# Motorized linear stage, 60 x 60 mm table, 200 mm travel

## Who needs it
- Operators of inspection and small assembly machines, to position cameras, probes and workpieces.
- They run the machines daily and repair them in their own workshops.
- Volume: 500 a year.

## Performance
- Travel 200 mm, speed 20 mm/s.
- Thrust 100 N in motion and 300 N at standstill, acting at the table's face.
- Payload 15 kg lying flat, its centre up to 20 mm from the table's centre.
- Return to a position from the same side within 2 micrometres.
- A run into either end at full thrust does no damage.
- The table can be moved by hand with the power off.

## Fit
- Machine bed: eight M4 threads in two rows 50 mm apart, at 50, 150 and 50 mm pitch.
- Table: eight M4 threads round a 50 mm square at 25 mm pitch, and four M3 on a 32 mm square.
- Table face 30 mm above the bed. Nothing stands higher, because work overhangs the table.
- Body at most 430 mm long and 70 mm wide, lead excluded; at most 3 kg.
- Motor frame NEMA 11, which operators stock. Cabinets hold two-phase step drivers, 24 V, 1 A a phase.
- One 15-pin D-sub plug, shell E, with 4-40 posts.
- Signals for both travel limits and home, to 24 V inputs. A broken wire must read as a limit.

## Environment and repair
- Dry indoor air with light dust and oil mist, behind the machine's guard.
- Motor, sensors and leads can be changed at the bench with hand tools.
- The table comes off for cleaning without loose parts dropping out.
- Leads stand a 30 N pull.

## Maker
- A precision machinery firm with machining, grinding, sheet-metal and assembly shops, and suppliers for castings, extrusions, heat treatment, plating, plastics, rubber, springs, electronics and standard drive parts.

# The design

## What the loads do

The payload weighs 147 N. At 20 mm from the centre it pitches the table with 2.9 N m. I put the screw's axis 15 mm below the table's face, so 100 N of thrust adds 1.5 N m and 300 N adds 4.5. The guide therefore sees 4.4 N m at work and 7.4 N m at worst.

The 30 mm height is the tightest limit. A NEMA 11 motor is 28 mm square. With its axis at 15 mm it spans 1 to 29 mm, just under passing work.

## Fitting guide and drive into 60 x 30 mm

| Choice | Option | Result |
|---|---|---|
| Guide | two bought size 9 rails | blocks 2 x 20 wide leave 20 mm; the nut's ears need 25.2 |
| | two bought size 7 rails | 26 mm left: 0.4 a side at the ears, no lane for a sensor flag |
| | **raceways ground into base and carriage** | trough stays open for nut, flag and sensors |
| Drive | belt on a 10 mm pulley | 0.12 N m / 5 mm = 24 N |
| | sliding screw, 2 mm lead, about 40 % efficient | 0.11 x 2π x 0.4 / 0.002 = 138 N at standstill |
| | **ball screw 8 x 2, about 90 % efficient** | 311 N |
| Motor | beside the base | 60 + 28 = 88 mm wide, limit 70 |
| | **in line** | 389.5 mm long, limit 430 |

The integral guide has a price for the operator: a worn raceway means a new base or carriage, not a new rail.

## Two rows of 3 mm balls

Each side has a closed loop of 44 balls, about 17 of them under load. Both grooves are 90 degree vees that touch the ball at 45 degrees. A gothic arch would carry more, but a vee has flat flanks, which are simpler to grind over 290 mm.

The centred payload puts 147 / 34 / sin 45° = 6 N on each contact, or 1,900 MPa. Counting 16 balls a row, the squares of their distances from the middle add up to 6,300 mm². With pitch added, the end balls, at 23 mm, see about 4,400 x 23 / 6,300 / sin 45° + 6 = 29 N at work and, with 7,400, 44 N at worst. Stress grows with the cube root of load: about 3,200 and 3,700 MPa. Steel at 55 HRC dents at about 3,800. That calls for hardened 420 in both base and carriage, and rules out an aluminium base.

The carriage's flanks fall away by 0.05 mm over the last 5 mm at each end, so that balls take up load gradually. A 0.9 mm wire behind each row leaves 2.54 mm to the skirt's flanks, so a 3 mm ball stays in when the carriage is off the base.

## Screw, motor and bearings

- At 100 N the screw needs 100 x 0.002 / (2π x 0.9) = 0.035 N m, plus 0.01 of drag.
- 20 mm/s on a 2 mm lead is 600 rpm. A 1.8 degree step moves the table 10 micrometres.
- A motor with 0.12 N m of holding torque gives 0.11 x 2π x 0.9 / 0.002 = 311 N at standstill.
- The coupling is rated 0.35 N m.

A back-to-back pair of 6 x 15 x 5 angular-contact bearings takes thrust both ways in the bracket. At the tail, a 684 bearing slides in its block as the screw grows.

At full stroke only 5.5 mm lies between nut and front bearing, so an error in bearing height would bend the screw. The bracket's dowel slots and 3.6 mm holes therefore let it settle 0.3 mm up or down to the nut's height. Two M3 screws then hold it by friction. A 300 N pull acts 14 mm above the bracket's lower edge and the screws 5.5 mm above it: 300 x 14 / 5.5 / 2 = 382 N each; an M3 in A2-70 yields at 5.03 x 450 = 2,260 N.

NEMA 11 motors differ in thread depth and pilot length. The four screws enter the motor by 2 mm, and the pilot recess is 2.3 mm deep.

## Ends of travel

Photo-interrupters trip at ±101.5 mm and at home. Their outputs conduct while the beam is clear, so a broken wire reads as a limit. Urethane rings stop the table at -105 and +103 mm. At the motor end the ring overlaps the bracket's 12 mm bore by only 0.8 mm all round, so 300 N presses on 32 mm² at 9 MPa.

## Pieces at 500 a year

| Piece | Material | Process and what it asks |
|---|---|---|
| Base, carriage | stainless 420 | milled, hardened, ground; reliefs at the groove roots |
| End caps, turn guides | acetal | moulded; draft, cored thick places |
| Hood halves | ABS | moulded; one shape used twice |
| Bracket | 6061-T6 | milled; bearing seat, thread and motor pilot in one set-up |
| Nut holder | C45 | milled; top ground from the nut's bore |
| Tail block | stainless 303 | milled; foot ground from the bearing seat |
| Retainer | 11SMnPb30 | turned, blackened |
| Spacer, lock nut | stainless 303 | turned |
| Knob | 6061-T6 | turned, knurled, anodised |
| Face plates, flag, duct cover | stainless 304 | laser-cut; the flag has one bend |
| Coupling lid | 5052-H32 | laser-cut, one bend |
| Wipers, insulators | NBR, PET | cut from sheet |
| Bumpers | urethane (TPU) | turned from rod |
| Retaining wires | spring stainless 301 | four bends in one plane |
| Sensor boards | FR4 | etched and soldered; three alike |

Bought: ball screw with its preloaded nut, motor, coupling, bearings, balls, photo-interrupters, connectors, screws, dowels, a shaft clip, grommet, sleeve and ties.

## Leads that never move

All sensors sit in the base, so no cable flexes. Nine cores run in a covered duct in the underside and leave as one 4.5 mm lead. The duct's exit and riser pass the small board plugs, so the tested harness changes without cutting a wire. Two ties hold the lead to a finger on the coupling lid, behind a bulge in its sleeve. It then joins the motor's lead in the D-sub hood.

Left to itself, the motor's lead would hang on its connector alone. An arm of the lid therefore reaches past the connector, and two more ties bind the lead under it. Drawn to 50 N, each tie presses the lead against the arm with 100 N. With oil on the sheath I count on a friction of 0.15 at both faces: 2 x 2 x 100 x 0.15 = 60 N, twice the pull, along the lead and when new. Ties and sheath creep, so this lead needs a bulge too. Straight up or down, 30 N bends the arm where it is 8 mm wide, 20 mm from the end of the ties: 30 x 20 / (8 x 1.5² / 6) = 200 MPa before twist, and 5052-H32 yields at about 195. The lid must go to 2 mm sheet, which gives 113.

## Assembly and repair

1. Fit boards, harness, duct cover and tail block to the base.
2. Close the carriage's ball loops, fill them, and slide the carriage on.
3. Build bracket, bearings, screw, coupling and motor as one unit and feed it in under the table.
4. With the table at the motor end, tighten the holder and then the bracket. Tighten the tail block last, with the table at the tail.
5. Fit lid, ties and plug, then grease and test.

To clean the guide, undo four M3 screws in the table and slide it off the free end with its balls. To change the motor, cut the two ties on its lead, take off the lid, unplug the lead and loosen the coupling through the window. The lower motor screws are reached with an L-key from the side, with the stage off its bed.

## Check against the brief

- Travel 200 mm: met, with 5 and 3 mm beyond it to the bumpers.
- 100 N at 20 mm/s: needs 0.045 N m at 600 rpm; to be tested with the operators' drivers.
- 300 N at standstill: to be tested. The 311 N calculated leaves only 4 % for a motor weaker than its rating. If it falls short, the screw needs a 1 mm lead.
- 15 kg, 20 mm off centre: not shown against denting: about 3,200 MPa with 100 N, before preload. How long the raceways last at that stress is to be worked out and tested. With 300 N at the table's face, to be tested: 3,700 against 3,800 leaves almost nothing for preload. Preload must be set and both sums redone before release.
- 2 micrometres: to be tested. There is no encoder, so lost steps go unseen until the next homing. Nor is heat covered: with the table at the tail, 220 mm of screw grow 2.5 micrometres for each degree above the base. A warm-up run must be agreed with the operators, or a scale added.
- Run into an end: to be tested, above all the narrow bumper contact at the motor end. If the ring suffers, the bracket's bore must shrink.
- Hand movement: met by a 20 mm knob on the motor's rear shaft.
- Bed and table threads, motor frame, driver and plug: met. Whether the operators' stock suits is still to be asked: a motor needs a double 5 mm shaft, cut to 8 mm in front and 12 mm behind. Its connector must lie between 29 and 39 mm behind its face and stand out at most 7.5 mm, or it fouls the coupling lid.
- Table height: met at 30 mm; the motor's top is at 29.
- Length, width, mass: met at 389.5 mm, 60 mm and an estimated 2.45 kg.
- Limit and home signals: missed. The boards lack a resistor for the lamp and a transistor to sink the input's 5 mA; both must be added, with inputs wired for an open collector to 0 V.
- Dust and oil mist: to be tested. Plates and wipers clean the ridges at both ends of the carriage, but its sides have no seals and the trough is open. If dirt gets in, the skirts need seals.
- Bench repair: met; duct and lower motor screws need the stage off its bed, a new motor needs two fresh ties, and a new lead needs fresh ties and a soldering iron at the plug.
- Table off without loose parts: met by the 2.54 mm gap.
- 30 N pull on the leads: missed by the motor's lead until the lid is thicker and the lead has a bulge. Both leads are tied to the lid, and the motor's ties hold 60 N by calculation when new. The grip of the plug's rib is yet to be worked out. Pulled up or down, the arm has no margin against bending. Both leads must hold 30 N, along and across, in a test before the stage is released.

Two limits remain. The ball screw does not lock itself, so the stage must lie flat. A hard knock on the motor can shift the bracket, which friction alone holds in height. Adhesive in the dowel slots, cured after setting, must be added to lock it.

design.py (build123d, millimetres) builds the pieces and their assembly, and ends with product, the parts list, where each made piece names the folder of its shop programs. Its other words: bodies: what moves as one, the first standing still; joins: how the copies of a body hold; joints: a tree, each at 0 in the pose drawn; flexible: thin and springy; stops: copies that meet at the end of a range; couples: gears, screws, belts and cables; cables: drawn only; order: each copy with the way it comes from, and how far; show: about six seconds of the product at work; in_place: wound, tied or threaded where it sits; carries: the load of its use; yearly: how many are made in a year; spec: the ratings, loads, sizes and flows of such a product; drives: what moves each axis; tools: tool points with their payload; unit: two parts of one bought reducer or screw. Part 1 of 2:

FILE: design.py
"""Motorized linear stage: 60 x 60 table, 200 travel, ball screw 8 x 2, stepper motor in line."""

import math

from build123d import *


X, Y, Z = Vector(1, 0, 0), Vector(0, 1, 0), Vector(0, 0, 1)
SIDES = (-1, 1)
FROM_ZERO = (Align.CENTER, Align.CENTER, Align.MIN)

# ---------------------------------------------------------------- threads and screws
PITCH = {1.6: 0.35, 2: 0.4, 2.5: 0.45, 3: 0.5, 4: 0.7}
CLEARANCE = {1.6: 1.8, 2: 2.2, 2.5: 2.9, 3: 3.4, 4: 4.5}
CAP_HEAD = {1.6: (3, 1.5), 2: (3.8, 1.5), 2.5: (4.5, 2), 3: (5.5, 2.5)}  # ISO 4762: head, key
RUN_OUT = 2  # pitches of core hole under a blind thread
LEAD_IN, RING_EDGE = 0.3, 0.2
SUNK_HEAD, SUNK_HOLE = 4.5, 2.9  # ISO 10642 M2 in sheet: the head, and the hole that leaves a land under the countersink

# ---------------------------------------------------------------- main sizes
WIDTH = 60
TABLE_Z = 30
AXIS_Z = 15
STROKE = 200
LEAD = 2

# ---------------------------------------------------------------- base
BASE_L = 290
BASE_END = BASE_L / 2
LEDGE_Z = 13.5
RIDGE_Z = 23.5
RIDGE_OUT, RIDGE_IN, RIDGE_EDGE = 20, 16, 0.3
ROOT_R = 1.5
FLOOR_Z, FLOOR_HALF, FLOOR_R = 7.5, 7, 2
WALL_ANGLE, WALL_TOP_Z = 30, 22
EDGE = 0.5
BOLT_X, BOLT_Y = (75, 125), 25
BOLT_BORE, BOLT_BORE_DEPTH = 8, 5
END_HOLE_Y, END_HOLE_Z, END_HOLE_DEPTH = 18, 6.5, 6
DOWEL_D, DOWEL_L, DOWEL_Y, DOWEL_Z = 2, 6, 6, 4.5
DOWEL_DEPTH = 3.5

# ---------------------------------------------------------------- ball guide
BALL_D = 3
BALL_Y, BALL_Z = 20.5, 20.5
TURN_R, RETURN_D = 2.5, 3.3
LOOP_Y, RETURN_Y = BALL_Y + TURN_R, BALL_Y + 2 * TURN_R
ROW_BALLS, BALL_PITCH, TURN_ANGLE = 20, 3.05, 38
WIRE_D, WIRE_GAP, WIRE_R, WIRE_HOOK, HOOK_Y = 0.9, 0.15, 1.4, 2.4, 27.8
WIRE_Y = BALL_Y - BALL_D / 2 - WIRE_GAP - WIRE_D / 2
RELIEF_W, BASE_RELIEF, SKIRT_RELIEF = 1.5, 2.9, 2.3  # width, and depths from the ball's centre
RUN_IN_L, RUN_IN = 5, 0.05  # the carriage's flanks fall away by so much toward each end
FUNNEL, FUNNEL_ANGLE = 0.35, 30  # chamfer at both ends of all four raceways

# ---------------------------------------------------------------- carriage
CARRIAGE_L = 60
UNDER_Z, SKIRT_Z, SKIRT_Y = 24, 17.5, 20.6
M4_PITCH, M3_SQUARE, TABLE_THREAD = 25, 32, 4
HOLDER_SCREW_X, HOLDER_SCREW_Y = (4.5, 21.5), 6
HOLDER_BORE, HOLDER_BORE_DEPTH = 6.5, 3.5
FLAG_SCREW_X, FLAG_SCREW_Y = (-6.5, -0.5), -4
PORT_X, PORT_BORE, PORT_BORE_DEPTH, PORT_THREAD = 12.5, 4.2, 2.1, 4.6
SIDE_HOLE_X, SIDE_HOLE_Z, SIDE_HOLE_DEPTH = 6, 24, 4
CAP_SCREW_Y, CAP_SCREW_Z, CAP_THREAD = 21, 26.8, 4
PEG_D, PEG_L, PEG_Y, PEG_HOLE = 2, 1.5, 12, (2.1, 2)

# ---------------------------------------------------------------- end cap, turn guide, wiper and face plate
CAP_L, CAP_HALF, CAP_TOP, PLATE_T = 6.2, 29.8, 29.7, 1.5
CAP_GAP, DRAFT = 0.3, 0.6
SCOOP_Y, SCOOP_ROOT, SCOOP_TIP = 19.5, 1.2, 0.65
CORING = [(0, CAP_SCREW_Z, 21, 2.7), (15.6, CAP_SCREW_Z, 4.2, 2.7), (26.3, 26, 3.8, 4.2)]  # y, z, width, height
CORING_DEPTH = 4.5
GUIDE_R, GUIDE_H, GUIDE_PLAY = 1.8, 4, 0.1
GATE_ROOM_R, GATE_ROOM = 1.3, 0.4  # pockets over both flanges of a turn guide, for what is left of its gate either way up
WIPER_T, WIPER_SEAT, WIPER_PRESS = 0.5, 0.4, 0.1  # thickness, depth of its seat, interference on the base
WIPER_Y, WIPER_Z, WIPER_R, WIPER_PLAY = 28.4, (18.5, 25), 0.6, 0.1
WIRE_SLOT, HOOK_ROOM = 1, 0.25

# ---------------------------------------------------------------- nut, holder, bumpers
SCREW_D = 8
HOLDER_X0, HOLDER_X1 = 2, 24.5
HOLDER_HALF, HOLDER_WING_Z, HOLDER_WING_EDGE, HOLDER_HOLE = 12.3, 16.5, 1.5, 9
HOLDER_THREAD, FLANGE_THREAD = 4.3, 5
NUT_D, NUT_L, NUT_FLANGE = 14, 16, 4
NUT_PILOT, NUT_PILOT_PLAY, NUT_PILOT_ROOM = (11, 2), 0.01, 0.5  # the nut's pilot, g6 in the holder's H7 bore
SCREW_FLATS, SCREW_FLATS_X, SCREW_FLATS_TURN = 7, (-102.5, -96.5), 45
NUT_EAR_Y, NUT_EAR_UP, NUT_EAR_W = 9.7, 4, 5.8
KEEL_EDGE = 4.5
BUMPER_T, BUMPER_HOLE = 1.5, 9

# ---------------------------------------------------------------- tail block
TAIL_X0, TAIL_T, TAIL_W = -109.5, 5, 12
TAIL_X1 = TAIL_X0 + TAIL_T
TAIL_TOP, TAIL_FOOT, TAIL_EDGE = 20.5, 1.5, 3
TAIL_BEARING = (4, 9, 4)  # 684
TAIL_SEAT_D = TAIL_BEARING[1] + 0.01  # the outer ring slides in it as the screw grows
TAIL_SCREW_Y, TAIL_SCREW_Z = 4, 4
TAIL_BORE, TAIL_SEAT_X = 5, -112.5
TAIL_PLAY, NEST_L, NEST_R, NEST_RELIEF = 0.05, 7.5, 2.2, 3.2  # the pocket that the block stands in: play a side, length, corners
CLIP_GROOVE, CLIP_D, CLIP_T = 3.2, 7, 0.6
CLIP_X = TAIL_X0 - 0.1 - CLIP_T
TAIL_END = -111.8

# ---------------------------------------------------------------- motor bracket (x from the base's end face)
BRACKET_L, BRACKET_W = 36.5, 28
BRACKET_LOW, BRACKET_TOP = AXIS_Z - BRACKET_W / 2, 23
CROWN_X, CROWN_Y, CROWN_Z, CROWN_R = 2.5, (-6.5, 11), 24.2, 2.2
FLANGE_T, FLANGE_EDGE = 4, 1.5
FLANGE_X = BRACKET_L - FLANGE_T
EAR_T, EAR_R, EAR_EDGE, EAR_ROOT = 8, 4.5, 4, 1.6
SETTLE, DOWEL_SLOT_W = 0.3, 2.05  # how far it can be set up or down on the base, and the width of its slots for the dowels
EAR_HOLE = 3 + 2 * SETTLE  # ISO 273 coarse, for M3
NOTCH_L, NOTCH_Y, NOTCH_Z, NOTCH_R = 4.5, 10, 18, 1.8
BELLY_X, BELLY_Z = (EAR_T, 30.5), 5
HEAD_ROOM_D, HEAD_ROOM_X, HEAD_SLOT_W, HEAD_SLOT_Y, HEAD_SLOT_Z = 5, 18, 4, 9.5, 6.1
KEY_HOLE = 3
LIP_T, LIP_D = 1, 12
FIXED_BEARING = (6, 15, 5)  # angular contact, a pair
RETAINER_X = LIP_T + 2 * FIXED_BEARING[2]
RETAINER_D, RETAINER_PITCH = 16, 0.5
RETAINER_NOSE, RETAINER_L, RETAINER_EDGE = 1.2, 4.5, 0.35
UNDERCUT_D, UNDERCUT_X = 16.4, (RETAINER_X - 0.3, 13)  # the thread runs out in it
CHAMBER_D, CHAMBER_X = 16.2, 16
OPENING_X, OPENING_H, OPENING_R = (16.5, 27.5), 12, 2.2
SPARE_TAPS, SPARE_PINS, SPARE_PIN_D, SPARE_DEPTH = [(21, AXIS_Z), (21, 9.2)], [(25.3, 7.3), (33, 7.3)], 1.6, 3
LID_SCREWS, LID_THREAD = [(13.5, 20.5), (32, 9)], 5.3

# ---------------------------------------------------------------- parts on the screw
SPACER_D, SPACER_BORE, SPACER_L = 8.4, 6.05, 5
LOCK_L, LOCK_FLATS, LOCK_PITCH, LOCK_EDGE = 4, 10, 0.75, 0.8
LOCK_D = LOCK_FLATS + 2 * LOCK_EDGE
LOCK_SCREW_L, LOCK_TIP = 3, (1.4, 0.6)
RETAINER_HOLE, RETAINER_RECESS, SPANNER_D, SPANNER_PCD, SPANNER_DEPTH = 9, 12.6, 1.5, 12, 2
BEARING_X = BASE_END + LIP_T
SPACER_X = BASE_END + RETAINER_X
LOCK_X = SPACER_X + SPACER_L
COUPLING_X, COUPLING_D, COUPLING_L, COUPLING_HUB = LOCK_X + LOCK_L + 0.5, 13, 13.5, 4.5
DISC_T, DISC_SPAN, DISC_HOLE, MIDDLE_RING_L = 0.3, 3.5, 5.6, 2.5  # the coupling's two disc packs, and the ring that floats between them
DISC_BOLT_D, DISC_BOLT_R = 2.4, 4.6
CLAMP_R, CLAMP_SEAT, CLAMP_SLIT = 4.2, 1.8, 0.5
STUB_D = 4

# ---------------------------------------------------------------- motor (NEMA 11) and knob
MOTOR_X = BASE_END + BRACKET_L
MOTOR_W, MOTOR_L, MOTOR_EDGE, MOTOR_BACK = 28, 50, 1.8, 1.5
MOTOR_SQUARE, MOTOR_THREAD, PILOT_D, PILOT_L, PILOT_DEPTH = 23, 2.5, 22, 2, 2.3  # the shallowest thread and the longest pilot of NEMA 11 motors
SHAFT_D, SHAFT_FRONT, SHAFT_BACK, SHAFT_FLAT = 5, 8, 12, 2
OUTLET = (38, 5, 7)  # the lead's connector: place along the motor, height, width
KNOB_X, KNOB_D, KNOB_BORE, KNOB_L = MOTOR_X + MOTOR_L + 3, 20, 5.03, 10
KNURLS, KNURL_DEPTH = 48, 0.25

# ---------------------------------------------------------------- sensors
FLAG_X, FLAG_Y, FLAG_IN, FLAG_TIP, FLAG_T = (-8.5, 1.5), -10, -1.8, 13.7, 0.5
LANE_Y, LANE_Z = -11.5, 12.5  # the flag's way along the wall
TRIP = STROKE / 2 + 1.5
SENSOR_X = (FLAG_X[0] - TRIP, FLAG_X[1], FLAG_X[1] + TRIP)  # tail limit, home, motor limit
SENSOR, SENSOR_SLOT = (4, 5, 4), (2, 2.8)
BOARD_X, BOARD_Y, BOARD_T, BOARD_Z = (-8.5, 27.5), (-4.5, 2.9), 1.6, 10
BOARD_CORNER, BOARD_HOLES, BOARD_THREAD = 1, [(-5.5, -1.6), (17.3, -1.6)], 3.5
INSULATOR_T = 0.5
SOCKET_AT, SOCKET = (24, -0.8), (4.5, 5.4, 1.65)
POCKET_X, POCKET_Y, POCKET_Z, POCKET_R = (-9.5, 37.5), -14.8, BOARD_Z - INSULATOR_T, 2.2
DROP_X, DROP_RUN = 34, 3
DUCT_Y, DUCT_X, DUCT_W, DUCT_DEPTH = FLAG_Y - 1.5, SENSOR_X[2] + DROP_X, 4.5, 3.9
COVER_T, COVER_OUT, COVER_IN, COVER_R = 1.2, 4, 8.3, 3  # its edges from the middle of the duct
RECESS_DEPTH, RECESS_PLAY = 1.4, 0.2
COVER_SCREW_X, COVER_SCREW_Y, COVER_SCREW_IN, COVER_THREAD = (-74, 29), 17, 5, 3.5
RISER_Y, RISER_D, RISER_TOP = 24.5, 7, 11.5
EXIT_Y, EXIT_Z, EXIT_D = 26, 9.7, 5.5
GROMMET_IN, GROMMET_OUT, GROMMET_D, GROMMET_NECK = 3.5, 1.5, 6.5, EXIT_D + 0.3

# ---------------------------------------------------------------- coupling lid and leads
LID_T, LID_X, LID_STEP_X, LID_SHOULDER_X, LID_ARM_Z = 1.5, (5, 65), 11.7, 29.5, 12.8
LID_TOP = 24.5
LID_BEND_R, FINGER_X, FINGER_ROOT = 1.5, 31, 30
LEAD_D, LEAD_Y, LEAD_Z = 4.5, 23, 18.5
SLEEVE_X, SLEEVE_D, BULGE_D, BULGE_L = (169, 196), 5.2, 7.2, 6.5
FINGER_Z = LEAD_Z - SLEEVE_D / 2
TIE_X, TIE_W, TIE_T = (177.8, 185.5), 3.6, 1.1
TIE_SLOT = (4, 1.6)
MOTOR_LEAD_Y, MOTOR_LEAD_Z = MOTOR_W / 2 + 4, FINGER_Z - LID_T - LEAD_D / 2  # it lies under the lid's arm
ARM_Y, TAB_X, MOTOR_TIE_X = (21.6, 29.6), (75.7, 86.2), (224, 227.9)  # the arm passes outside the motor's connector; its tab lies behind it
CORE_D, CORE_PITCH, CORE_R = 0.7, 0.8, 2.4

# ---------------------------------------------------------------- plug (D-sub shell E); y from the hood's front
HOOD_L, HOOD_H, HOOD_WALL, HOOD_DRAFT = 43, 8, 1.6, 1.5
HOOD_FRONT, HOOD_BACK, HOOD_KINK = 18.5, 13, 17
PLUG_AT = Vector(274.5, -46, HOOD_H)
DSUB_FLANGE, DSUB_Y, DSUB_POSTS = (30.8, 12.5, 0.9), 2.5, 25
MOUTH, FRAME_L = (15.1, 5.65), 5
SEAM, SEAM_END, SIDE_GROOVE = 0.4, 35, 0.8
HOOD_SCREWS = [(-9, 37), (-11.3, 23.7)]
TAPPING_D, TAPPING_L, TAPPING_HEAD = 2.9, 13, 5.5  # ISO 7050
BOSS_D, SPIGOT_D, SPIGOT_L = 6.2, 4.2, 1
GRIP_Y, GRIP_T, GRIP_BITE = 31, 1.3, 0.25
POST_THREAD, POST_PITCH, POST_L = 2.85, 0.635, 6.5  # 4-40 UNC

TRAVEL = (TAIL_X1 - HOLDER_X0 + BUMPER_T, BASE_END - HOLDER_X1 - NUT_L - BUMPER_T)


# ================================================================ hole patterns
def wall_y(z):
    """Half the width of the trough at height z."""
    return FLOOR_HALF + (z - FLOOR_Z) * math.tan(math.radians(WALL_ANGLE))


def core_d(d):
    return round(d - PITCH[d], 2)


def core_depth(d, depth):
    return depth + RUN_OUT * PITCH[d]


BOLTS = [(a * x, s * BOLT_Y) for s in SIDES for a in SIDES for x in BOLT_X]
BOARD_SCREWS = [(x + u, FLAG_Y + v) for x in SENSOR_X for u, v in BOARD_HOLES]
DROPS = [(x + DROP_X, DUCT_Y) for x in SENSOR_X]
DUCT = [(DROPS[0][0] - DROP_RUN, DUCT_Y), (DUCT_X, DUCT_Y), (DUCT_X, RISER_Y)]
DROP_SLOTS = [((x - DROP_RUN, y), (x, y)) for x, y in DROPS]
DOWEL_SLOTS = [((s * DOWEL_Y, DOWEL_Z - SETTLE), (s * DOWEL_Y, DOWEL_Z + SETTLE)) for s in SIDES]
COVER_SCREWS = [*[(x, DUCT_Y + COVER_SCREW_IN) for x in (*COVER_SCREW_X, DUCT_X - COVER_SCREW_IN)], (DUCT_X - COVER_SCREW_IN, COVER_SCREW_Y)]
CAP_SCREWS = [(s * CAP_SCREW_Y, CAP_SCREW_Z) for s in SIDES]
TABLE_M4 = [(i * M4_PITCH, j * M4_PITCH) for i in (-1, 0, 1) for j in (-1, 0, 1) if i or j]
TABLE_M3 = [(i * M3_SQUARE / 2, j * M3_SQUARE / 2) for i in SIDES for j in SIDES]
HOLDER_SCREWS = [(x, s * HOLDER_SCREW_Y) for x in HOLDER_SCREW_X for s in SIDES]
FLAG_SCREWS = [(x, FLAG_SCREW_Y) for x in FLAG_SCREW_X]
PORTS = [(a * PORT_X, s * RETURN_Y) for a in SIDES for s in SIDES]
MOTOR_SCREWS = [(i * MOTOR_SQUARE / 2, j * MOTOR_SQUARE / 2) for j in SIDES for i in SIDES]


# ================================================================ features
def drilled(points, way, d, depth):
    with Locations(*[Plane(p, z_dir=way) for p in points]):
        Cylinder(d / 2, depth, align=FROM_ZERO, mode=Mode.SUBTRACT)


def cored(points, way, d, depth):
    """Moulded holes, which narrow by the draft."""
    with Locations(*[Plane(p, z_dir=way) for p in points]):
        Cone(d / 2, d / 2 - depth * math.tan(math.radians(DRAFT)), depth, align=FROM_ZERO, mode=Mode.SUBTRACT)


def lead_in(points, way, d, size=LEAD_IN):
    """A 90 degree countersink that opens a hole of diameter d by size."""
    with Locations(*[Plane(p, z_dir=way) for p in points]):
        Cone(d / 2 + size, d / 2 - 0.1, size + 0.1, align=FROM_ZERO, mode=Mode.SUBTRACT)


def tapped(points, way, d, depth, through=False):
    drilled(points, way, d, depth)
    if not through:
        drilled(points, way, core_d(d), core_depth(d, depth))
    lead_in(points, way, d)


def both_sides(half):
    """A whole outline from its half at positive u."""
    return [*half, *[(-u, *rest) for u, *rest in reversed(half) if u]]


def cornered(plane, corners):
    """A sketch through corners (u, v), or (u, v, radius) where they are round."""
    with BuildSketch(plane) as outline:
        Polygon(*[corner[:2] for corner in corners], align=None)
        for u, v, *radius in corners:
            if any(radius):
                fillet(outline.vertices().sort_by_distance((u, v, 0))[0], *radius)
    return outline.sketch


def countersunk(points, way, thickness):
    drilled(points, way, SUNK_HOLE, thickness)
    lead_in(points, way, SUNK_HOLE, (SUNK_HEAD - SUNK_HOLE) / 2)


def at_points(shape, points):
    return [v for v in shape.vertices() if any(math.dist((abs(v.X), v.Y), p) < 1e-4 for p in points)]


# With 17 balls a row under load, 15 kg on the table gives 1900 MPa, and 7.4 N m of pitch on top of it 3700, against 3800 that dent 55 HRC
def flanks(side, x=0, ease=0):
    """A 90 degree groove at x that touches the ball at 45 degrees above and below, or stands off it by ease."""
    with BuildSketch(Plane.YZ.offset(x)) as groove:
        with Locations((side * BALL_Y, BALL_Z)):
            Rectangle(BALL_D + 2 * ease, BALL_D + 2 * ease, rotation=45)
    return groove.sketch


def raceways(length, toward, relief):
    """Both grooves, with a relief at the root and a funnel at each end. toward: 1 if the roots point outward, -1 if inward."""
    r, taper = BALL_D / 2, math.tan(math.radians(FUNNEL_ANGLE))
    for s in SIDES:
        extrude(flanks(s), amount=length / 2, both=True, mode=Mode.SUBTRACT)
        with Locations((0, s * (BALL_Y + toward * relief / 2), BALL_Z)):
            Box(length, relief, RELIEF_W, mode=Mode.SUBTRACT)
        with Locations(*[Plane((e * length / 2, s * BALL_Y, BALL_Z), z_dir=-e * X) for e in SIDES]):
            Cone(r + FUNNEL, r - FUNNEL, 2 * FUNNEL / taper, align=FROM_ZERO, mode=Mode.SUBTRACT)


def duct_corners(outer, inner, r):
    """An L along the cable duct as corners (x, y, radius), with its edges so far outside and inside the duct's middle line."""
    (x0, y0), (x1, _), (_, y1) = DUCT
    return [(x0 - outer, y0 - outer, r), (x1 + outer, y0 - outer, r), (x1 + outer, y1 + outer, r), (x1 - inner, y1 + outer, r), (x1 - inner, y0 + inner, 0), (x0 - outer, y0 + inner, r)]


def cover_corners(play=0):
    return duct_corners(COVER_OUT + play, COVER_IN + play, COVER_R + play)


def slots(lines, width, z):
    with BuildSketch(Plane.XY.offset(z)) as outline:
        for a, b in lines:
            SlotCenterPoint((Vector(a) + Vector(b)) / 2, b, width)
    return outline.sketch


def turned(profile):
    """The half section of a ring or shaft along z, from its (r, z) corners."""
    with BuildSketch(Plane.XZ) as section:
        Polygon(*profile, align=None)
    return section.sketch


def ring_profile(bore, outside, length, edge=RING_EDGE):
    a, b = bore / 2, outside / 2
    return [(a + edge, 0), (b - edge, 0), (b, edge), (b, length - edge), (b - edge, length), (a + edge, length), (a, length - edge), (a, edge)]


def hex_socket(z, key, depth):
    with BuildSketch(Plane.XY.offset(z)) as socket:
        RegularPolygon(key / 2, 6, major_radius=False)
    extrude(socket.sketch, amount=-depth, mode=Mode.SUBTRACT)


def cross_recess(z, span, depth):
    for turn in (0, 90):
        with BuildSketch(Plane.XZ.rotated((0, 0, turn))) as wing:
            Polygon((-span / 2, z), (span / 2, z), (span / 8, z - depth), (-span / 8, z - depth), align=None)
        extrude(wing.sketch, amount=span / 10, both=True, mode=Mode.SUBTRACT)


# ================================================================ base
def make_base():
    half, top = WIDTH / 2, RIDGE_EDGE
    section = [(half - EDGE, 0), (half, EDGE), (half, LEDGE_Z - EDGE), (half - EDGE, LEDGE_Z), (RIDGE_OUT, LEDGE_Z),
               (RIDGE_OUT, RIDGE_Z - top), (RIDGE_OUT - top, RIDGE_Z), (RIDGE_IN + top, RIDGE_Z), (RIDGE_IN, RIDGE_Z - top),
               (RIDGE_IN, WALL_TOP_Z), (wall_y(WALL_TOP_Z), WALL_TOP_Z), (FLOOR_HALF, FLOOR_Z)]
    with BuildPart() as base:
        with BuildSketch(Plane.YZ) as profile:
            Polygon(*both_sides(section), align=None)
            fillet(at_points(profile, [(RIDGE_OUT, LEDGE_Z)]), ROOT_R)
            fillet(at_points(profile, [(FLOOR_HALF, FLOOR_Z)]), FLOOR_R)
        extrude(amount=BASE_END, both=True)
        with BuildSketch() as plan:
            Rectangle(BASE_L, WIDTH)
            chamfer(plan.vertices(), EDGE)
        extrude(amount=RIDGE_Z, mode=Mode.INTERSECT)

        # Raceways; the retaining wires run in their reliefs, 0.3 clear of the base
        raceways(BASE_L, -1, BASE_RELIEF)

        # Mounting holes for M4, rows 50 apart
        drilled([(x, y, 0) for x, y in BOLTS], Z, CLEARANCE[4], LEDGE_Z)
        drilled([(x, y, LEDGE_Z - BOLT_BORE_DEPTH) for x, y in BOLTS], Z, BOLT_BORE, BOLT_BORE_DEPTH + ROOT_R)

        # End faces: bracket screws and dowels, in a face ground square to the raceways; the same threads at the free end take an end plate
        for end in SIDES:
            tapped([(end * BASE_END, s * END_HOLE_Y, END_HOLE_Z) for s in SIDES], -end * X, 3, END_HOLE_DEPTH)
        dowels = [(BASE_END, s * DOWEL_Y, DOWEL_Z) for s in SIDES]
        drilled(dowels, -X, DOWEL_D, DOWEL_DEPTH)
        lead_in(dowels, -X, DOWEL_D)

        # Nest for the tail block, whose floor sets its height and whose cheeks centre it, and the two deep bores that reach its screws
        with BuildSketch(Plane.XY.offset(TAIL_FOOT)):
            with Locations((TAIL_X0 + NEST_L / 2, 0)):
                RectangleRounded(NEST_L, TAIL_W + 2 * TAIL_PLAY, NEST_R)
            with Locations((TAIL_X0 + NEST_RELIEF / 2, 0)):
                SlotCenterToCenter(TAIL_W + 2 * TAIL_PLAY, NEST_RELIEF, rotation=90)
        extrude(amount=LEDGE_Z, mode=Mode.SUBTRACT)
        mouths = [(-BASE_END, s * TAIL_SCREW_Y, TAIL_SCREW_Z) for s in SIDES]
        drilled(mouths, X, TAIL_BORE, BASE_END + TAIL_SEAT_X)
        drilled(mouths, X, CLEARANCE[2.5], BASE_END + TAIL_X0 + 1)

        # Sensor pockets in the near wall, and the lane between them that keeps it 1.2 off the flag
        with BuildSketch(Plane.XY.offset(POCKET_Z)):
            with Locations(*[(x + sum(POCKET_X) / 2, POCKET_Y / 2) for x in SENSOR_X]):
                RectangleRounded(POCKET_X[1] - POCKET_X[0], -POCKET_Y, POCKET_R)
        extrude(amount=RIDGE_Z, mode=Mode.SUBTRACT)
        with Locations((SENSOR_X[0], LANE_Y, LANE_Z)):
            Box(SENSOR_X[2] - SENSOR_X[0], -LANE_Y, RIDGE_Z, align=Align.MIN, mode=Mode.SUBTRACT)
        tapped([(x, y, POCKET_Z) for x, y in BOARD_SCREWS], -Z, 2, BOARD_THREAD)

        # Cable duct in the underside, and its cover's recess. Exit, riser and slots pass the harness's plugs, which are 4.2 x 1.3
        extrude(cornered(Plane.XY, cover_corners(RECESS_PLAY)), amount=RECESS_DEPTH, dir=Z, mode=Mode.SUBTRACT)
        tapped([(x, y, RECESS_DEPTH) for x, y in COVER_SCREWS], Z, 2, COVER_THREAD)
        extrude(slots(zip(DUCT, DUCT[1:]), DUCT_W, 0), amount=DUCT_DEPTH, mode=Mode.SUBTRACT)
        extrude(slots(DROP_SLOTS, DUCT_W, 0), amount=POCKET_Z, mode=Mode.SUBTRACT)
        extrude(slots(DROP_SLOTS, DUCT_W + 2 * LEAD_IN, POCKET_Z), amount=-2 * LEAD_IN, taper=45, mode=Mode.SUBTRACT)
        drilled([(DUCT_X, RISER_Y, 0)], Z, RISER_D, RISER_TOP)
        drilled([(BASE_END, EXIT_Y, EXIT_Z)], -X, EXIT_D, BASE_END - DUCT_X)
    return base.part


def make_duct_cover():
    with BuildPart() as cover:
        extrude(cornered(Plane.XY, cover_corners()), amount=COVER_T, dir=Z)
        countersunk([(x, y, 0) for x, y in COVER_SCREWS], Z, COVER_T)
    return cover.part


def tail_outline(foot=TAIL_FOOT):
    half = TAIL_W / 2
    return both_sides([(half - EDGE - TAIL_FOOT + foot, foot), (half, TAIL_FOOT + EDGE), (half, TAIL_TOP - TAIL_EDGE), (half - TAIL_EDGE, TAIL_TOP)])


def make_tail_block():
    """Its outer face lies at x = 0. The foot is ground to the seat's axis within 0.01."""
    with BuildPart() as block:
        with BuildSketch(Plane.YZ):
            Polygon(*tail_outline(), align=None)
        extrude(amount=TAIL_T)
        centre = [(0, 0, AXIS_Z)]
        drilled(centre, X, TAIL_SEAT_D, TAIL_T)  # sliding seat for bearing 684
        lead_in(centre, X, TAIL_SEAT_D)
        tapped([(0, s * TAIL_SCREW_Y, TAIL_SCREW_Z) for s in SIDES], X, 2.5, TAIL_T, through=True)
    return block.part


# ================================================================ carriage
def make_carriage():
    half, end = WIDTH / 2, CARRIAGE_L / 2
    section = [(SKIRT_Y, UNDER_Z), (SKIRT_Y, SKIRT_Z), (half - EDGE, SKIRT_Z), (half, SKIRT_Z + EDGE), (half, TABLE_Z - EDGE), (half - EDGE, TABLE_Z)]
    with BuildPart() as carriage:
        with BuildSketch(Plane.YZ) as profile:
            Polygon(*both_sides(section), align=None)
            fillet(at_points(profile, [(SKIRT_Y, UNDER_Z)]), EDGE)
        extrude(amount=end, both=True)

        # Raceways, crowned at both ends so that each ball takes up its load by degrees, and return bores
        raceways(CARRIAGE_L, 1, SKIRT_RELIEF)
        for e in SIDES:
            for s in SIDES:
                loft([flanks(s, e * (end - RUN_IN_L)), flanks(s, e * end, RUN_IN)], ruled=True, mode=Mode.SUBTRACT)
        drilled([(-end, s * RETURN_Y, BALL_Z) for s in SIDES], X, RETURN_D, CARRIAGE_L)
        for e in SIDES:
            lead_in([(e * end, s * RETURN_Y, BALL_Z) for s in SIDES], -e * X, RETURN_D)

        # The user's threads, all blind so that no screw reaches the base: M4 on a 50 square, M3 on a 32 square, one M3 in the side
        on_top = lambda points: [(x, y, TABLE_Z) for x, y in points]
        tapped(on_top(TABLE_M4), -Z, 4, TABLE_THREAD)
        tapped(on_top(TABLE_M3), -Z, 3, TABLE_THREAD)
        tapped([(SIDE_HOLE_X, -half, SIDE_HOLE_Z)], Y, 3, SIDE_HOLE_DEPTH)

        # Nut holder and flag
        drilled(on_top(HOLDER_SCREWS), -Z, CLEARANCE[3], TABLE_Z - UNDER_Z)
        drilled(on_top(HOLDER_SCREWS), -Z, HOLDER_BORE, HOLDER_BORE_DEPTH)
        tapped(on_top(FLAG_SCREWS), -Z, 2, TABLE_Z - UNDER_Z, through=True)

        # Grease ports down to the return bores
        drilled(on_top(PORTS), -Z, PORT_BORE, PORT_BORE_DEPTH)
        drilled(on_top(PORTS), -Z, 2, PORT_BORE_DEPTH + PORT_THREAD)
        drilled(on_top(PORTS), -Z, core_d(2), TABLE_Z - BALL_Z)

        # Screws and pegs of the end caps
        for e in SIDES:
            tapped([(e * end, y, z) for y, z in CAP_SCREWS], -e * X, 2, CAP_THREAD)
            pegs = [(e * end, s * PEG_Y, CAP_SCREW_Z) for s in SIDES]
            drilled(pegs, -e * X, *PEG_HOLE)
            lead_in(pegs, -e * X, PEG_HOLE[0])
    return carriage.part


def cap_corners(x):
    """The end cap's outline at x from the carriage, with the draft that it has gained there."""
    d = x * math.tan(math.radians(DRAFT))
    inner, under = RIDGE_OUT + CAP_GAP + d, RIDGE_Z + CAP_GAP + d
    return both_sides([(HOLDER_HALF + 0.5, UNDER_Z + 0.2 + d), (HOLDER_HALF + 1.5, under), (inner, under), (inner, BALL_Z + SCOOP_ROOT - d),
                       (SCOOP_Y + d, BALL_Z + SCOOP_TIP - d), (SCOOP_Y + d, BALL_Z - SCOOP_TIP + d), (inner, BALL_Z - SCOOP_ROOT + d), (inner, SKIRT_Z + d),
                       (CAP_HALF - d, SKIRT_Z + d, 1.2), (CAP_HALF - d, CAP_TOP - d, 0.6)])


def cap_body():
    with BuildPart() as body:
        loft([cornered(Plane.YZ.offset(x), cap_corners(x)) for x in (0, CAP_L)], ruled=True)
    return body.part


def cap_hollows():
    """What is open toward the carriage: the ball turns, the seats of the turn guides with their gate pockets, and the coring."""
    r, seat = RETURN_D / 2, GUIDE_H / 2 + GUIDE_PLAY
    with BuildPart() as hollows:
        for s in SIDES:
            with BuildSketch(Plane.YZ.shift_origin((0, s * LOOP_Y, BALL_Z))):
                Rectangle(GUIDE_R + GUIDE_PLAY, 2 * seat, align=(Align.MIN, Align.CENTER))
                Rectangle(GATE_ROOM_R, 2 * (seat + GATE_ROOM), align=(Align.MIN, Align.CENTER))
                Rectangle(TURN_R, 2 * r, align=(Align.MIN, Align.CENTER))
                with Locations((TURN_R, 0)):
                    Circle(r)
            revolve(axis=Axis((0, s * LOOP_Y, 0), -Z), revolution_arc=180)
        with BuildSketch(Plane.YZ):
            for y, z, w, h in CORING:
                with Locations(*{(-y, z), (y, z)}):
                    RectangleRounded(w, h, 0.6)
        extrude(amount=CORING_DEPTH, taper=1)
    return hollows.part


def cap_seats():
    """What is open toward the face plate: the wipers' seats, and under each the slot that holds a leg and hook of the retaining wire."""
    floor, r = CAP_L - WIPER_SEAT - WIRE_D, WIRE_D / 2
    hook_end, bend = floor + r - WIRE_HOOK - HOOK_ROOM, WIRE_R - r
    (low, high), inner, outer, corner = WIPER_Z, RIDGE_IN - WIPER_R - WIPER_PLAY, WIPER_Y + WIPER_PLAY, WIPER_R + WIPER_PLAY
    seat = [(inner, low - WIPER_PLAY), (outer, low - WIPER_PLAY, corner), (outer, high + WIPER_PLAY, corner), (inner, high + WIPER_PLAY, corner)]
    slot = [(CAP_L, WIRE_Y), (hook_end, WIRE_Y), (hook_end, WIRE_Y + r), (floor, WIRE_Y + r, bend), (floor, HOOK_Y - r, bend), (hook_end, HOOK_Y - r),
            (hook_end, HOOK_Y - r + WIRE_SLOT), (CAP_L, HOOK_Y - r + WIRE_SLOT)]
    with BuildPart() as seats:
        extrude(cornered(Plane.YZ.offset(CAP_L), seat), amount=WIPER_SEAT, dir=-X)
        extrude(cornered(Plane.XY.offset(BALL_Z), slot), amount=WIRE_SLOT / 2, both=True)
        with Locations((floor, WIRE_Y, BALL_Z)):
            Box(CAP_L - floor, RIDGE_OUT + CAP_GAP + WIPER_PLAY - WIRE_Y, 2 * SCOOP_ROOT, align=(Align.MIN, Align.MIN, Align.CENTER))
        mirror(about=Plane.XZ)
    return seats.part


def make_end_cap():
    """The face that lies on the carriage is at x = 0."""
    with BuildPart() as cap:
        add(cap_body())
        add(cap_hollows(), mode=Mode.SUBTRACT)
        add(cap_seats(), mode=Mode.SUBTRACT)
        screws = [(CAP_L, y, z) for y, z in CAP_SCREWS]
        drilled(screws, -X, CLEARANCE[2], CAP_L)
        lead_in(screws, -X, CLEARANCE[2], RING_EDGE)
        with Locations(*[Plane((0, s * PEG_Y, CAP_SCREW_Z), z_dir=-X) for s in SIDES]):
            Cylinder(PEG_D / 2, PEG_L, align=FROM_ZERO)
        chamfer(cap.edges().group_by(Axis.X)[0], 0.3)
    return cap.part


def make_face_plate():
    """Scrapes the ridges, and shuts wipers and retaining wires in. Its x and y are the carriage's y and z."""
    with BuildPart() as plate:
        extrude(cornered(Plane.XY, cap_corners(CAP_L)), amount=PLATE_T, dir=Z)
        countersunk([(y, z, PLATE_T) for y, z in CAP_SCREWS], -Z, PLATE_T)
    return plate.part


def wiper_corners():
    """The lip follows the ridge's top, its outer face and the raceway, down into the relief."""
    (low, high), side, top, half = WIPER_Z, RIDGE_OUT - WIPER_PRESS, RIDGE_Z - WIPER_PRESS, RELIEF_W / 2
    apex = BALL_Y - (BALL_D / 2 + WIPER_PRESS) * math.sqrt(2)
    tongue = [(side, side - apex), (apex + half, half), (BALL_Y - BASE_RELIEF, half)]
    return [(side, low), (WIPER_Y, low, WIPER_R), (WIPER_Y, high, WIPER_R), (RIDGE_IN, high), (RIDGE_IN, top), (side, top),
            *[(y, BALL_Z + z) for y, z in tongue], *[(y, BALL_Z - z) for y, z in reversed(tongue)]]


def make_wiper():
    with BuildPart() as wiper:
        extrude(cornered(Plane.XY, wiper_corners()), amount=WIPER_T, dir=Z)
    return wiper.part


def make_turn_guide():
    """Half a spool, round which the balls turn."""
    with BuildPart() as guide:
        with BuildSketch(Plane.YZ):
            Rectangle(GUIDE_R, GUIDE_H, align=(Align.MIN, Align.CENTER))
            with Locations((TURN_R, 0)):
                Circle(RETURN_D / 2, mode=Mode.SUBTRACT)
        revolve(axis=Axis((0, 0, 0), -Z), revolution_arc=180)
    return guide.part


WIRE_X = CARRIAGE_L / 2 + CAP_L - WIPER_SEAT - WIRE_D / 2
WIRE_LEG = HOOK_Y - WIRE_Y


def make_retaining_wire():
    """Leaves 2.54 to the skirt's flanks: a ball gets by only if it bows the wire 0.46, and the weight of the whole row bows it 0.02."""
    hook = WIRE_X - WIRE_HOOK
    with BuildPart() as wire:
        with BuildLine() as path:
            FilletPolyline((-hook, WIRE_LEG), (-WIRE_X, WIRE_LEG), (-WIRE_X, 0), (WIRE_X, 0), (WIRE_X, WIRE_LEG), (hook, WIRE_LEG), radius=WIRE_R)
        with BuildSketch(Plane((-hook, WIRE_LEG, 0), z_dir=-X)):
            Circle(WIRE_D / 2)
        sweep(path=path.wire())
    return wire.part


def make_nut_holder():
    """Its tail-side face lies at x = 0. The bore centres the nut's pilot, and the top is ground to its axis within 0.01."""
    length, r = HOLDER_X1 - HOLDER_X0, NUT_D / 2
    keel = AXIS_Z - r
    half = [(r - KEEL_EDGE, keel), (r, keel + KEEL_EDGE), (r, HOLDER_WING_Z), (HOLDER_HALF - HOLDER_WING_EDGE, HOLDER_WING_Z),
            (HOLDER_HALF, HOLDER_WING_Z + HOLDER_WING_EDGE), (HOLDER_HALF, UNDER_Z)]
    with BuildPart() as holder:
        with BuildSketch(Plane.YZ):
            Polygon(*both_sides(half), align=None)
        extrude(amount=length)
        drilled([(0, 0, AXIS_Z)], X, HOLDER_HOLE, length)
        drilled([(length, 0, AXIS_Z)], -X, NUT_PILOT[0], NUT_PILOT[1] + NUT_PILOT_ROOM)
        lead_in([(length, 0, AXIS_Z)], -X, NUT_PILOT[0])
        tapped([(x - HOLDER_X0, y, UNDER_Z) for x, y in HOLDER_SCREWS], -Z, 3, HOLDER_THREAD)
        tapped([(length, s * NUT_EAR_Y, AXIS_Z + NUT_EAR_UP) for s in SIDES], -X, 3, FLANGE_THREAD)
    return holder.part


def make_bumper():
    with BuildPart() as bumper:
        with BuildSketch():
            Circle(NUT_D / 2)
            Circle(BUMPER_HOLE / 2, mode=Mode.SUBTRACT)
        extrude(amount=BUMPER_T)
        chamfer(bumper.edges().filter_by(GeomType.CIRCLE).group_by(SortBy.RADIUS)[-1], RING_EDGE)
    return bumper.part


def make_flag():
    """Its top lies at z = 0, against the table's underside."""
    t, outer, drop = FLAG_T, FLAG_Y - FLAG_T / 2, FLAG_TIP - UNDER_Z
    with BuildPart() as flag:
        with BuildSketch(Plane.YZ.offset(FLAG_X[0])) as angle:
            Polygon((FLAG_IN, 0), (outer, 0), (outer, drop), (outer + t, drop), (outer + t, -t), (FLAG_IN, -t), align=None)
            fillet(at_points(angle, [(-outer - t, -t)]), t)
            fillet(at_points(angle, [(-outer, 0)]), 2 * t)
        extrude(amount=FLAG_X[1] - FLAG_X[0])
        drilled([(x, y, 0) for x, y in FLAG_SCREWS], -Z, CLEARANCE[2], t)
    return flag.part


# ================================================================ motor bracket
def ear_outline():
    """Half the bracket's face on the base, as corners (y, z)."""
    half, tip, top = BRACKET_W / 2, END_HOLE_Y + EAR_R, END_HOLE_Z + EAR_R
    return [(half, BRACKET_LOW), (tip, BRACKET_LOW), (tip, top), (half, top), (half, BRACKET_TOP)]


def make_bracket():
    """The face that lies on the base is at x = 0."""
    half, low_screws = BRACKET_W / 2, AXIS_Z - MOTOR_SQUARE / 2
    with BuildPart() as bracket:
        # Body, ears, crown and motor flange
        with BuildSketch(Plane.YZ):
            with Locations((0, BRACKET_LOW)):
                Rectangle(BRACKET_W, BRACKET_TOP - BRACKET_LOW, align=(Align.CENTER, Align.MIN))
        extrude(amount=BELLY_X[1])
        with BuildSketch(Plane.YZ) as ears:
            Polygon(*both_sides(ear_outline()), align=None)
            fillet(at_points(ears, ear_outline()[1:3]), EAR_EDGE)
            fillet(at_points(ears, ear_outline()[3:4]), EAR_ROOT)
        extrude(amount=EAR_T)
        with BuildSketch(Plane.YZ.offset(BELLY_X[1])) as flange:
            with Locations((0, AXIS_Z)):
                Rectangle(BRACKET_W, BRACKET_W)
            chamfer(flange.vertices().group_by(Axis.Y)[-1], FLANGE_EDGE)
        extrude(amount=BRACKET_L - BELLY_X[1])
        with Locations((FLANGE_X, 0, BRACKET_TOP)):
            Box(FLANGE_X, BRACKET_W, BRACKET_W, align=(Align.MAX, Align.CENTER, Align.MIN), mode=Mode.SUBTRACT)
        with BuildSketch(Plane.XY.offset(BRACKET_TOP)) as crown:
            with Locations((CROWN_X, CROWN_Y[0])):
                Rectangle(FLANGE_X - CROWN_X, CROWN_Y[1] - CROWN_Y[0], align=(Align.MIN, Align.MIN))
            with Locations((FLANGE_X, 0)):
                Rectangle(1, BRACKET_W, align=(Align.MIN, Align.CENTER))
            fillet([v for v in crown.vertices() if abs(v.X - FLANGE_X) < 1e-6 and abs(v.Y) < half - 1], CROWN_R)
        extrude(amount=CROWN_Z - BRACKET_TOP)

        # Notches at the upper front corners
        with BuildSketch(Plane.YZ):
            with Locations(*[(s * (NOTCH_Y + half / 2), NOTCH_Z + half / 2) for s in SIDES]):
                RectangleRounded(half, half, NOTCH_R)
        extrude(amount=NOTCH_L, mode=Mode.SUBTRACT)

        # Underside: room for the lower motor screws. A straight key reaches them through the base face, an ISO 2936 key from the side once the bracket is on
        with Locations((BELLY_X[0], 0, BELLY_Z)):
            Box(BELLY_X[1] - BELLY_X[0], BRACKET_W, BELLY_Z, align=(Align.MIN, Align.CENTER, Align.MAX), mode=Mode.SUBTRACT)
        slot_x = BELLY_X[1] - HEAD_SLOT_W / 2
        channels = [(HEAD_ROOM_X, s * MOTOR_SQUARE / 2, low_screws) for s in SIDES]
        drilled(channels, X, HEAD_ROOM_D, slot_x - HEAD_ROOM_X)
        with Locations(*channels):
            Sphere(HEAD_ROOM_D / 2, rotation=(0, 90, 0), mode=Mode.SUBTRACT)
        with BuildSketch(Plane.XY.offset(BELLY_Z)):
            with Locations(*[(slot_x, s * half) for s in SIDES]):
                SlotCenterToCenter(2 * (half - HEAD_SLOT_Y), HEAD_SLOT_W, rotation=90)
        extrude(amount=HEAD_SLOT_Z - BELLY_Z, mode=Mode.SUBTRACT)
        drilled([(0, s * MOTOR_SQUARE / 2, low_screws) for s in SIDES], X, KEY_HOLE, BELLY_X[0])

        # On the axis: lip, bearing seat, retainer thread with its undercut, coupling chamber, NEMA 11 pilot
        back = [(BRACKET_L, 0, AXIS_Z)]
        for d, floor in ((LIP_D, 0), (FIXED_BEARING[1], LIP_T), (RETAINER_D, UNDERCUT_X[1]), (CHAMBER_D, CHAMBER_X), (PILOT_D, BRACKET_L - PILOT_DEPTH)):
            drilled(back, -X, d, BRACKET_L - floor)
        drilled([(UNDERCUT_X[0], 0, AXIS_Z)], X, UNDERCUT_D, UNDERCUT_X[1] - UNDERCUT_X[0])
        lead_in(back, -X, PILOT_D, 0.3)
        drilled([(BRACKET_L, y, AXIS_Z + z) for y, z in MOTOR_SCREWS], -X, CLEARANCE[2.5], BRACKET_L - BELLY_X[1])

        # Fixing to the base: the dowels centre it, and their upright slots let its bearings settle at the nut's height
        drilled([(0, s * END_HOLE_Y, END_HOLE_Z) for s in SIDES], X, EAR_HOLE, EAR_T)
        extrude(Plane.YZ * slots(DOWEL_SLOTS, DOWEL_SLOT_W, 0), amount=DOWEL_DEPTH, mode=Mode.SUBTRACT)
        extrude(Plane.YZ * slots(DOWEL_SLOTS, DOWEL_SLOT_W + 2 * LEAD_IN, 0), amount=2 * LEAD_IN, taper=45, mode=Mode.SUBTRACT)

        # Far side: opening to the lock nut and coupling, threads for the lid
        with BuildSketch(Plane.XZ):
            with Locations((sum(OPENING_X) / 2, AXIS_Z)):
                RectangleRounded(OPENING_X[1] - OPENING_X[0], OPENING_H, OPENING_R)
        extrude(amount=-half, mode=Mode.SUBTRACT)
        tapped([(x, half, z) for x, z in LID_SCREWS], -Y, 3, LID_THREAD)

        # Near side: holes for an optional index sensor
        tapped([(x, -half, z) for x, z in SPARE_TAPS], Y, 2, SPARE_DEPTH)
        drilled([(x, -half, z) for x, z in SPARE_PINS], Y, SPARE_PIN_D, SPARE_DEPTH)
    return bracket.part


def lid_outline():
    """Corners (x, z) of the lid's plate, up to where the bend begins."""
    x0, x1 = LID_X
    bend = FINGER_Z - LID_T - LID_BEND_R
    return [(LID_STEP_X, BELLY_Z), (x1, BELLY_Z), (x1, bend), (x1 - FINGER_ROOT, bend), (LID_SHOULDER_X, bend),
            (LID_SHOULDER_X, LID_TOP), (x0 + 4, LID_TOP), (x0, BRACKET_TOP - 1), (x0, LID_ARM_Z), (LID_STEP_X, LID_ARM_Z)]


def finger_outline():
    """Corners (x, y) of the finger for the sensor lead and the arm for the motor's lead, from where the bend ends."""
    x1, y0, y1 = LID_X[1], LID_T + LID_BEND_R, LEAD_Y - BRACKET_W / 2
    r, arm_x = SLEEVE_D / 2, SLEEVE_X[1] - BASE_END
    inner, outer = [y - BRACKET_W / 2 for y in ARM_Y]
    tab = MOTOR_LEAD_Y - (BRACKET_W + LEAD_D) / 2
    return [(x1, y0), (x1, inner), (TAB_X[0], inner), (TAB_X[0], tab), (TAB_X[1], tab), (TAB_X[1], outer), (arm_x, outer), (arm_x, y1 + r),
            (FINGER_X, y1 + r), (FINGER_X, y1 - r), (x1 - FINGER_ROOT, y1 - r), (x1 - FINGER_ROOT, y0)]


def tie_slots():
    """Middles (x, y) of the slots for the sensor lead's second tie and the motor lead's two, which run into one."""
    return [(TIE_X[1] - BASE_END, LEAD_Y - (BRACKET_W + SLEEVE_D + TIE_SLOT[1]) / 2),
            *[(x - BASE_END, MOTOR_LEAD_Y + (LEAD_D + TIE_SLOT[1] - BRACKET_W) / 2) for x in MOTOR_TIE_X]]


def make_coupling_lid():
    """The face that lies on the bracket is at y = 0."""
    outer = LID_T + LID_BEND_R
    with BuildPart() as lid:
        with BuildSketch(Plane.XZ):
            Polygon(*lid_outline(), align=None)
            with Locations(*LID_SCREWS):
                Circle(CLEARANCE[3] / 2, mode=Mode.SUBTRACT)
        extrude(amount=LID_T, dir=Y)
        with BuildSketch(Plane.YZ.offset(LID_X[1])):
            with Locations((outer, FINGER_Z - outer)):
                Circle(outer)
                Circle(LID_BEND_R, mode=Mode.SUBTRACT)
                Rectangle(outer, outer, align=(Align.MAX, Align.MIN), mode=Mode.INTERSECT)
        extrude(amount=-FINGER_ROOT)
        with BuildSketch(Plane.XY.offset(FINGER_Z)):
            Polygon(*finger_outline(), align=None)
            with Locations(*tie_slots()):
                Rectangle(*TIE_SLOT, mode=Mode.SUBTRACT)
        extrude(amount=LID_T, dir=-Z)
    return lid.part


# ================================================================ turned parts on the axis, along z
def retainer_profile():
    a, b, nose = RETAINER_HOLE / 2, RETAINER_D / 2, FIXED_BEARING[1] / 2 - 0.1
    return [(RETAINER_RECESS / 2, 0), (nose, 0), (nose, RETAINER_NOSE), (b, RETAINER_NOSE + b - nose), (b, RETAINER_L - RETAINER_EDGE), (b - RETAINER_EDGE, RETAINER_L),
            (a, RETAINER_L), (a, EDGE), (RETAINER_RECESS / 2, EDGE)]


def make_retainer():
    """M16 x 0.5; its nose presses on the outer rings. Two holes take a pin spanner."""
    with BuildPart() as retainer:
        revolve(turned(retainer_profile()), Axis.Z)
        drilled([(s * SPANNER_PCD / 2, 0, RETAINER_L) for s in SIDES], -Z, SPANNER_D, SPANNER_DEPTH)
    return retainer.part


def make_spacer():
    with BuildPart() as spacer:
        revolve(turned(ring_profile(SPACER_BORE, SPACER_D, SPACER_L)), Axis.Z)
    return spacer.part


def make_lock_nut():
    """M6 x 0.75 with a set screw. A 10 mm socket, 14.5 across, reaches it through the coupling chamber."""
    with BuildPart() as nut:
        Cylinder(LOCK_D / 2, LOCK_L, align=FROM_ZERO)
        chamfer(nut.edges().filter_by(GeomType.CIRCLE), LOCK_EDGE)
        with BuildSketch():
            RegularPolygon(LOCK_FLATS / 2, 6, major_radius=False)
        extrude(amount=LOCK_L, mode=Mode.INTERSECT)
        drilled([(0, 0, 0)], Z, FIXED_BEARING[0], LOCK_L)
        lead_in([(0, 0, 0)], Z, FIXED_BEARING[0], RING_EDGE)
        drilled([(0, 0, LOCK_L / 2)], Y, 2, LOCK_D)
    return nut.part


def make_knob():
    r = KNOB_D / 2
    with BuildPart() as knob:
        revolve(turned(ring_profile(KNOB_BORE, KNOB_D, KNOB_L, EDGE)), Axis.Z)
        with BuildSketch():
            with PolarLocations(r + KNURL_DEPTH, KNURLS):
                RegularPolygon(2 * KNURL_DEPTH, 4)
        extrude(amount=KNOB_L, mode=Mode.SUBTRACT)
        drilled([(0, 0, KNOB_L / 2)], X, 3, r + 1)
    return knob.part


# ================================================================ sensor board
def board_outline():
    with BuildSketch() as outline:
        with Locations((sum(BOARD_X) / 2, sum(BOARD_Y) / 2)):
            RectangleRounded(BOARD_X[1] - BOARD_X[0], BOARD_Y[1] - BOARD_Y[0], BOARD_CORNER)
        with Locations(*BOARD_HOLES):
            Circle(CLEARANCE[2] / 2, mode=Mode.SUBTRACT)
    return outline.sketch

def make_sensor_board():
    """The sensor's beam stands over the origin."""
    with BuildPart() as board:
        extrude(board_outline(), amount=BOARD_T)
    return board.part


def make_insulator():
    """Keeps the tracks and vias under a board off the base."""
    with BuildPart() as insulator:
        extrude(board_outline(), amount=INSULATOR_T)
    return insulator.part


# ================================================================ plug hood: two equal halves, the parting at z = 0
def hood_outline(inset, z):
    """The hood's plan at height z, so far inside its rim."""
    d = inset + z * math.tan(math.radians(HOOD_DRAFT))
    front = d + (FRAME_L - HOOD_WALL if inset else 0)
    half = [(HOOD_FRONT - d, front), (HOOD_FRONT - d, HOOD_KINK), (HOOD_BACK - d, HOOD_L - d)]
    with BuildSketch(Plane.XY.offset(z)) as outline:
        Polygon(*both_sides(half), align=None)
        fillet(at_points(outline, half[1:2]), 12)
        fillet(at_points(outline, half[2:]), 0.8 if inset else 2.4)
        fillet(at_points(outline, half[:1]), 0.8 if inset else 1.2)
    return outline.sketch


def hood_body():
    with BuildPart() as body:
        loft([hood_outline(0, 0), hood_outline(0, HOOD_H)], ruled=True)
        fillet(body.edges().group_by(Axis.Z)[-1], 0.8)
    return body.part


def hood_sinks():
    """The countersinks, which are formed from outside."""
    cone = (TAPPING_HEAD - TAPPING_D) / 2
    with BuildPart() as sinks:
        with Locations(*[Plane((x, y, HOOD_H), z_dir=-Z) for x, y in HOOD_SCREWS]):
            Cone(TAPPING_HEAD / 2, TAPPING_D / 2, cone, align=FROM_ZERO)
    return sinks.part


def make_hood_half():
    roof = HOOD_H - HOOD_WALL
    slope = math.tan(math.radians(HOOD_DRAFT))
    through, pilots = HOOD_SCREWS, [(-x, y) for x, y in HOOD_SCREWS]
    with BuildPart() as room:
        loft([hood_outline(HOOD_WALL, 0), hood_outline(HOOD_WALL, roof)], ruled=True)
        # Screw bosses, each tied to the wall, and the rib that grips the leads
        with BuildSketch(Plane.XY.offset(roof)):
            for x, y in through + pilots:
                with Locations((x + math.copysign(2, x), y)):
                    SlotCenterToCenter(4, BOSS_D)
        extrude(amount=-roof, taper=1, mode=Mode.SUBTRACT)
        with BuildSketch(Plane.XY.offset(roof)):
            with Locations((0, GRIP_Y)):
                Rectangle(2 * HOOD_FRONT, GRIP_T)
        extrude(amount=-roof, taper=1, mode=Mode.SUBTRACT)
    with BuildPart() as hood:
        add(hood_body())
        add(room.part, mode=Mode.SUBTRACT)

        # Along each side, a rebate at the seam and an upright groove behind the front
        with BuildSketch():
            with Locations((0, DSUB_Y)):
                Rectangle(2 * HOOD_L, SEAM_END - DSUB_Y, align=(Align.CENTER, Align.MIN))
            add(offset(hood_outline(0, 0), -SEAM, mode=Mode.PRIVATE), mode=Mode.SUBTRACT)
        extrude(amount=SEAM, mode=Mode.SUBTRACT)
        with BuildSketch():
            with Locations(*[(s * (HOOD_FRONT + SIDE_GROOVE), DSUB_Y + DSUB_FLANGE[2] / 2) for s in SIDES]):
                Rectangle(4 * SIDE_GROOVE, HOOD_WALL)
        extrude(amount=MOUTH[1], taper=HOOD_DRAFT, mode=Mode.SUBTRACT)

        # Mouth, and the slot that traps the D-sub's flange
        with BuildSketch(Plane.XZ):
            Polygon(*both_sides([(MOUTH[0] + MOUTH[1] * slope, 0), MOUTH]), align=None)
        extrude(amount=FRAME_L + 1, dir=Y, mode=Mode.SUBTRACT)
        with BuildSketch():
            with Locations((0, DSUB_Y + DSUB_FLANGE[2] / 2)):
                Rectangle(DSUB_FLANGE[0] + 0.35, DSUB_FLANGE[2] + 0.35)
        extrude(amount=DSUB_FLANGE[1] / 2 + 0.05, taper=1, mode=Mode.SUBTRACT)

        # Way for the two leads, one above the other: the rib bites into their sheaths, the back wall lets them pass
        for y, width in ((GRIP_Y - GRIP_T, LEAD_D - 2 * GRIP_BITE), (GRIP_Y + GRIP_T, LEAD_D + 0.1)):
            with BuildSketch(Plane.XZ.offset(-y)):
                SlotCenterToCenter(LEAD_D, width, rotation=90)
            extrude(amount=HOOD_L, dir=Y, mode=Mode.SUBTRACT)

        # Screws: two pass through this half, two bite into it; spigots locate the halves
        with Locations(*[Plane((x, y, 0), z_dir=-Z) for x, y in pilots]):
            Cone(SPIGOT_D / 2, SPIGOT_D / 2 - 0.2, SPIGOT_L, align=FROM_ZERO)
        cored([(x, y, -SPIGOT_L) for x, y in pilots], Z, 0.8 * TAPPING_D + 0.1, roof + SPIGOT_L)
        cored([(x, y, 0) for x, y in through], Z, SPIGOT_D + 0.1, SPIGOT_L + 0.2)
        cored([(x, y, 0) for x, y in through], Z, TAPPING_D + 0.35, HOOD_H)
        add(hood_sinks(), mode=Mode.SUBTRACT)
    return hood.part


# ================================================================ bought units
def make_ball_screw():
    """8 x 2 with finished ends; z is the product's x."""
    # A right-hand ball track runs along the 8 mm length as far as the nut goes, and the journals are ground to h5
    tail, journal, r = TAIL_BEARING[0] / 2, FIXED_BEARING[0] / 2, SCREW_D / 2
    seat, end = TAIL_X0 + TAIL_BEARING[2], COUPLING_X + COUPLING_HUB
    thread_end, neck = COUPLING_X - 0.3, BASE_END - 1
    profile = [(0, TAIL_END), (tail - 0.3, TAIL_END), (tail, TAIL_END + 0.3), (tail, CLIP_X - 0.05), (CLIP_GROOVE / 2, CLIP_X - 0.05), (CLIP_GROOVE / 2, CLIP_X + CLIP_T),
               (tail, CLIP_X + CLIP_T), (tail, seat), (2.7, seat), (2.7, TAIL_X1 + 0.3), (r - 0.3, TAIL_X1 + 0.3), (r, TAIL_X1 + 0.6), (r, neck - 0.3), (r - 0.3, neck),
               (r - 0.3, BEARING_X), (journal, BEARING_X), (journal, thread_end - 0.3), (journal - 0.3, thread_end), (STUB_D / 2, thread_end),
               (STUB_D / 2, end - 0.3), (STUB_D / 2 - 0.3, end), (0, end)]
    with BuildPart() as screw:
        revolve(turned(profile), Axis.Z)
        # Flats for the spanner that holds it against the lock nut, 14 beyond the nut's reach
        with BuildSketch(Plane.XY.offset(SCREW_FLATS_X[0])):
            with PolarLocations(SCREW_FLATS / 2, 2, SCREW_FLATS_TURN):
                Rectangle(r, SCREW_D, align=(Align.MIN, Align.CENTER))
        extrude(amount=SCREW_FLATS_X[1] - SCREW_FLATS_X[0], mode=Mode.SUBTRACT)
    return screw.part
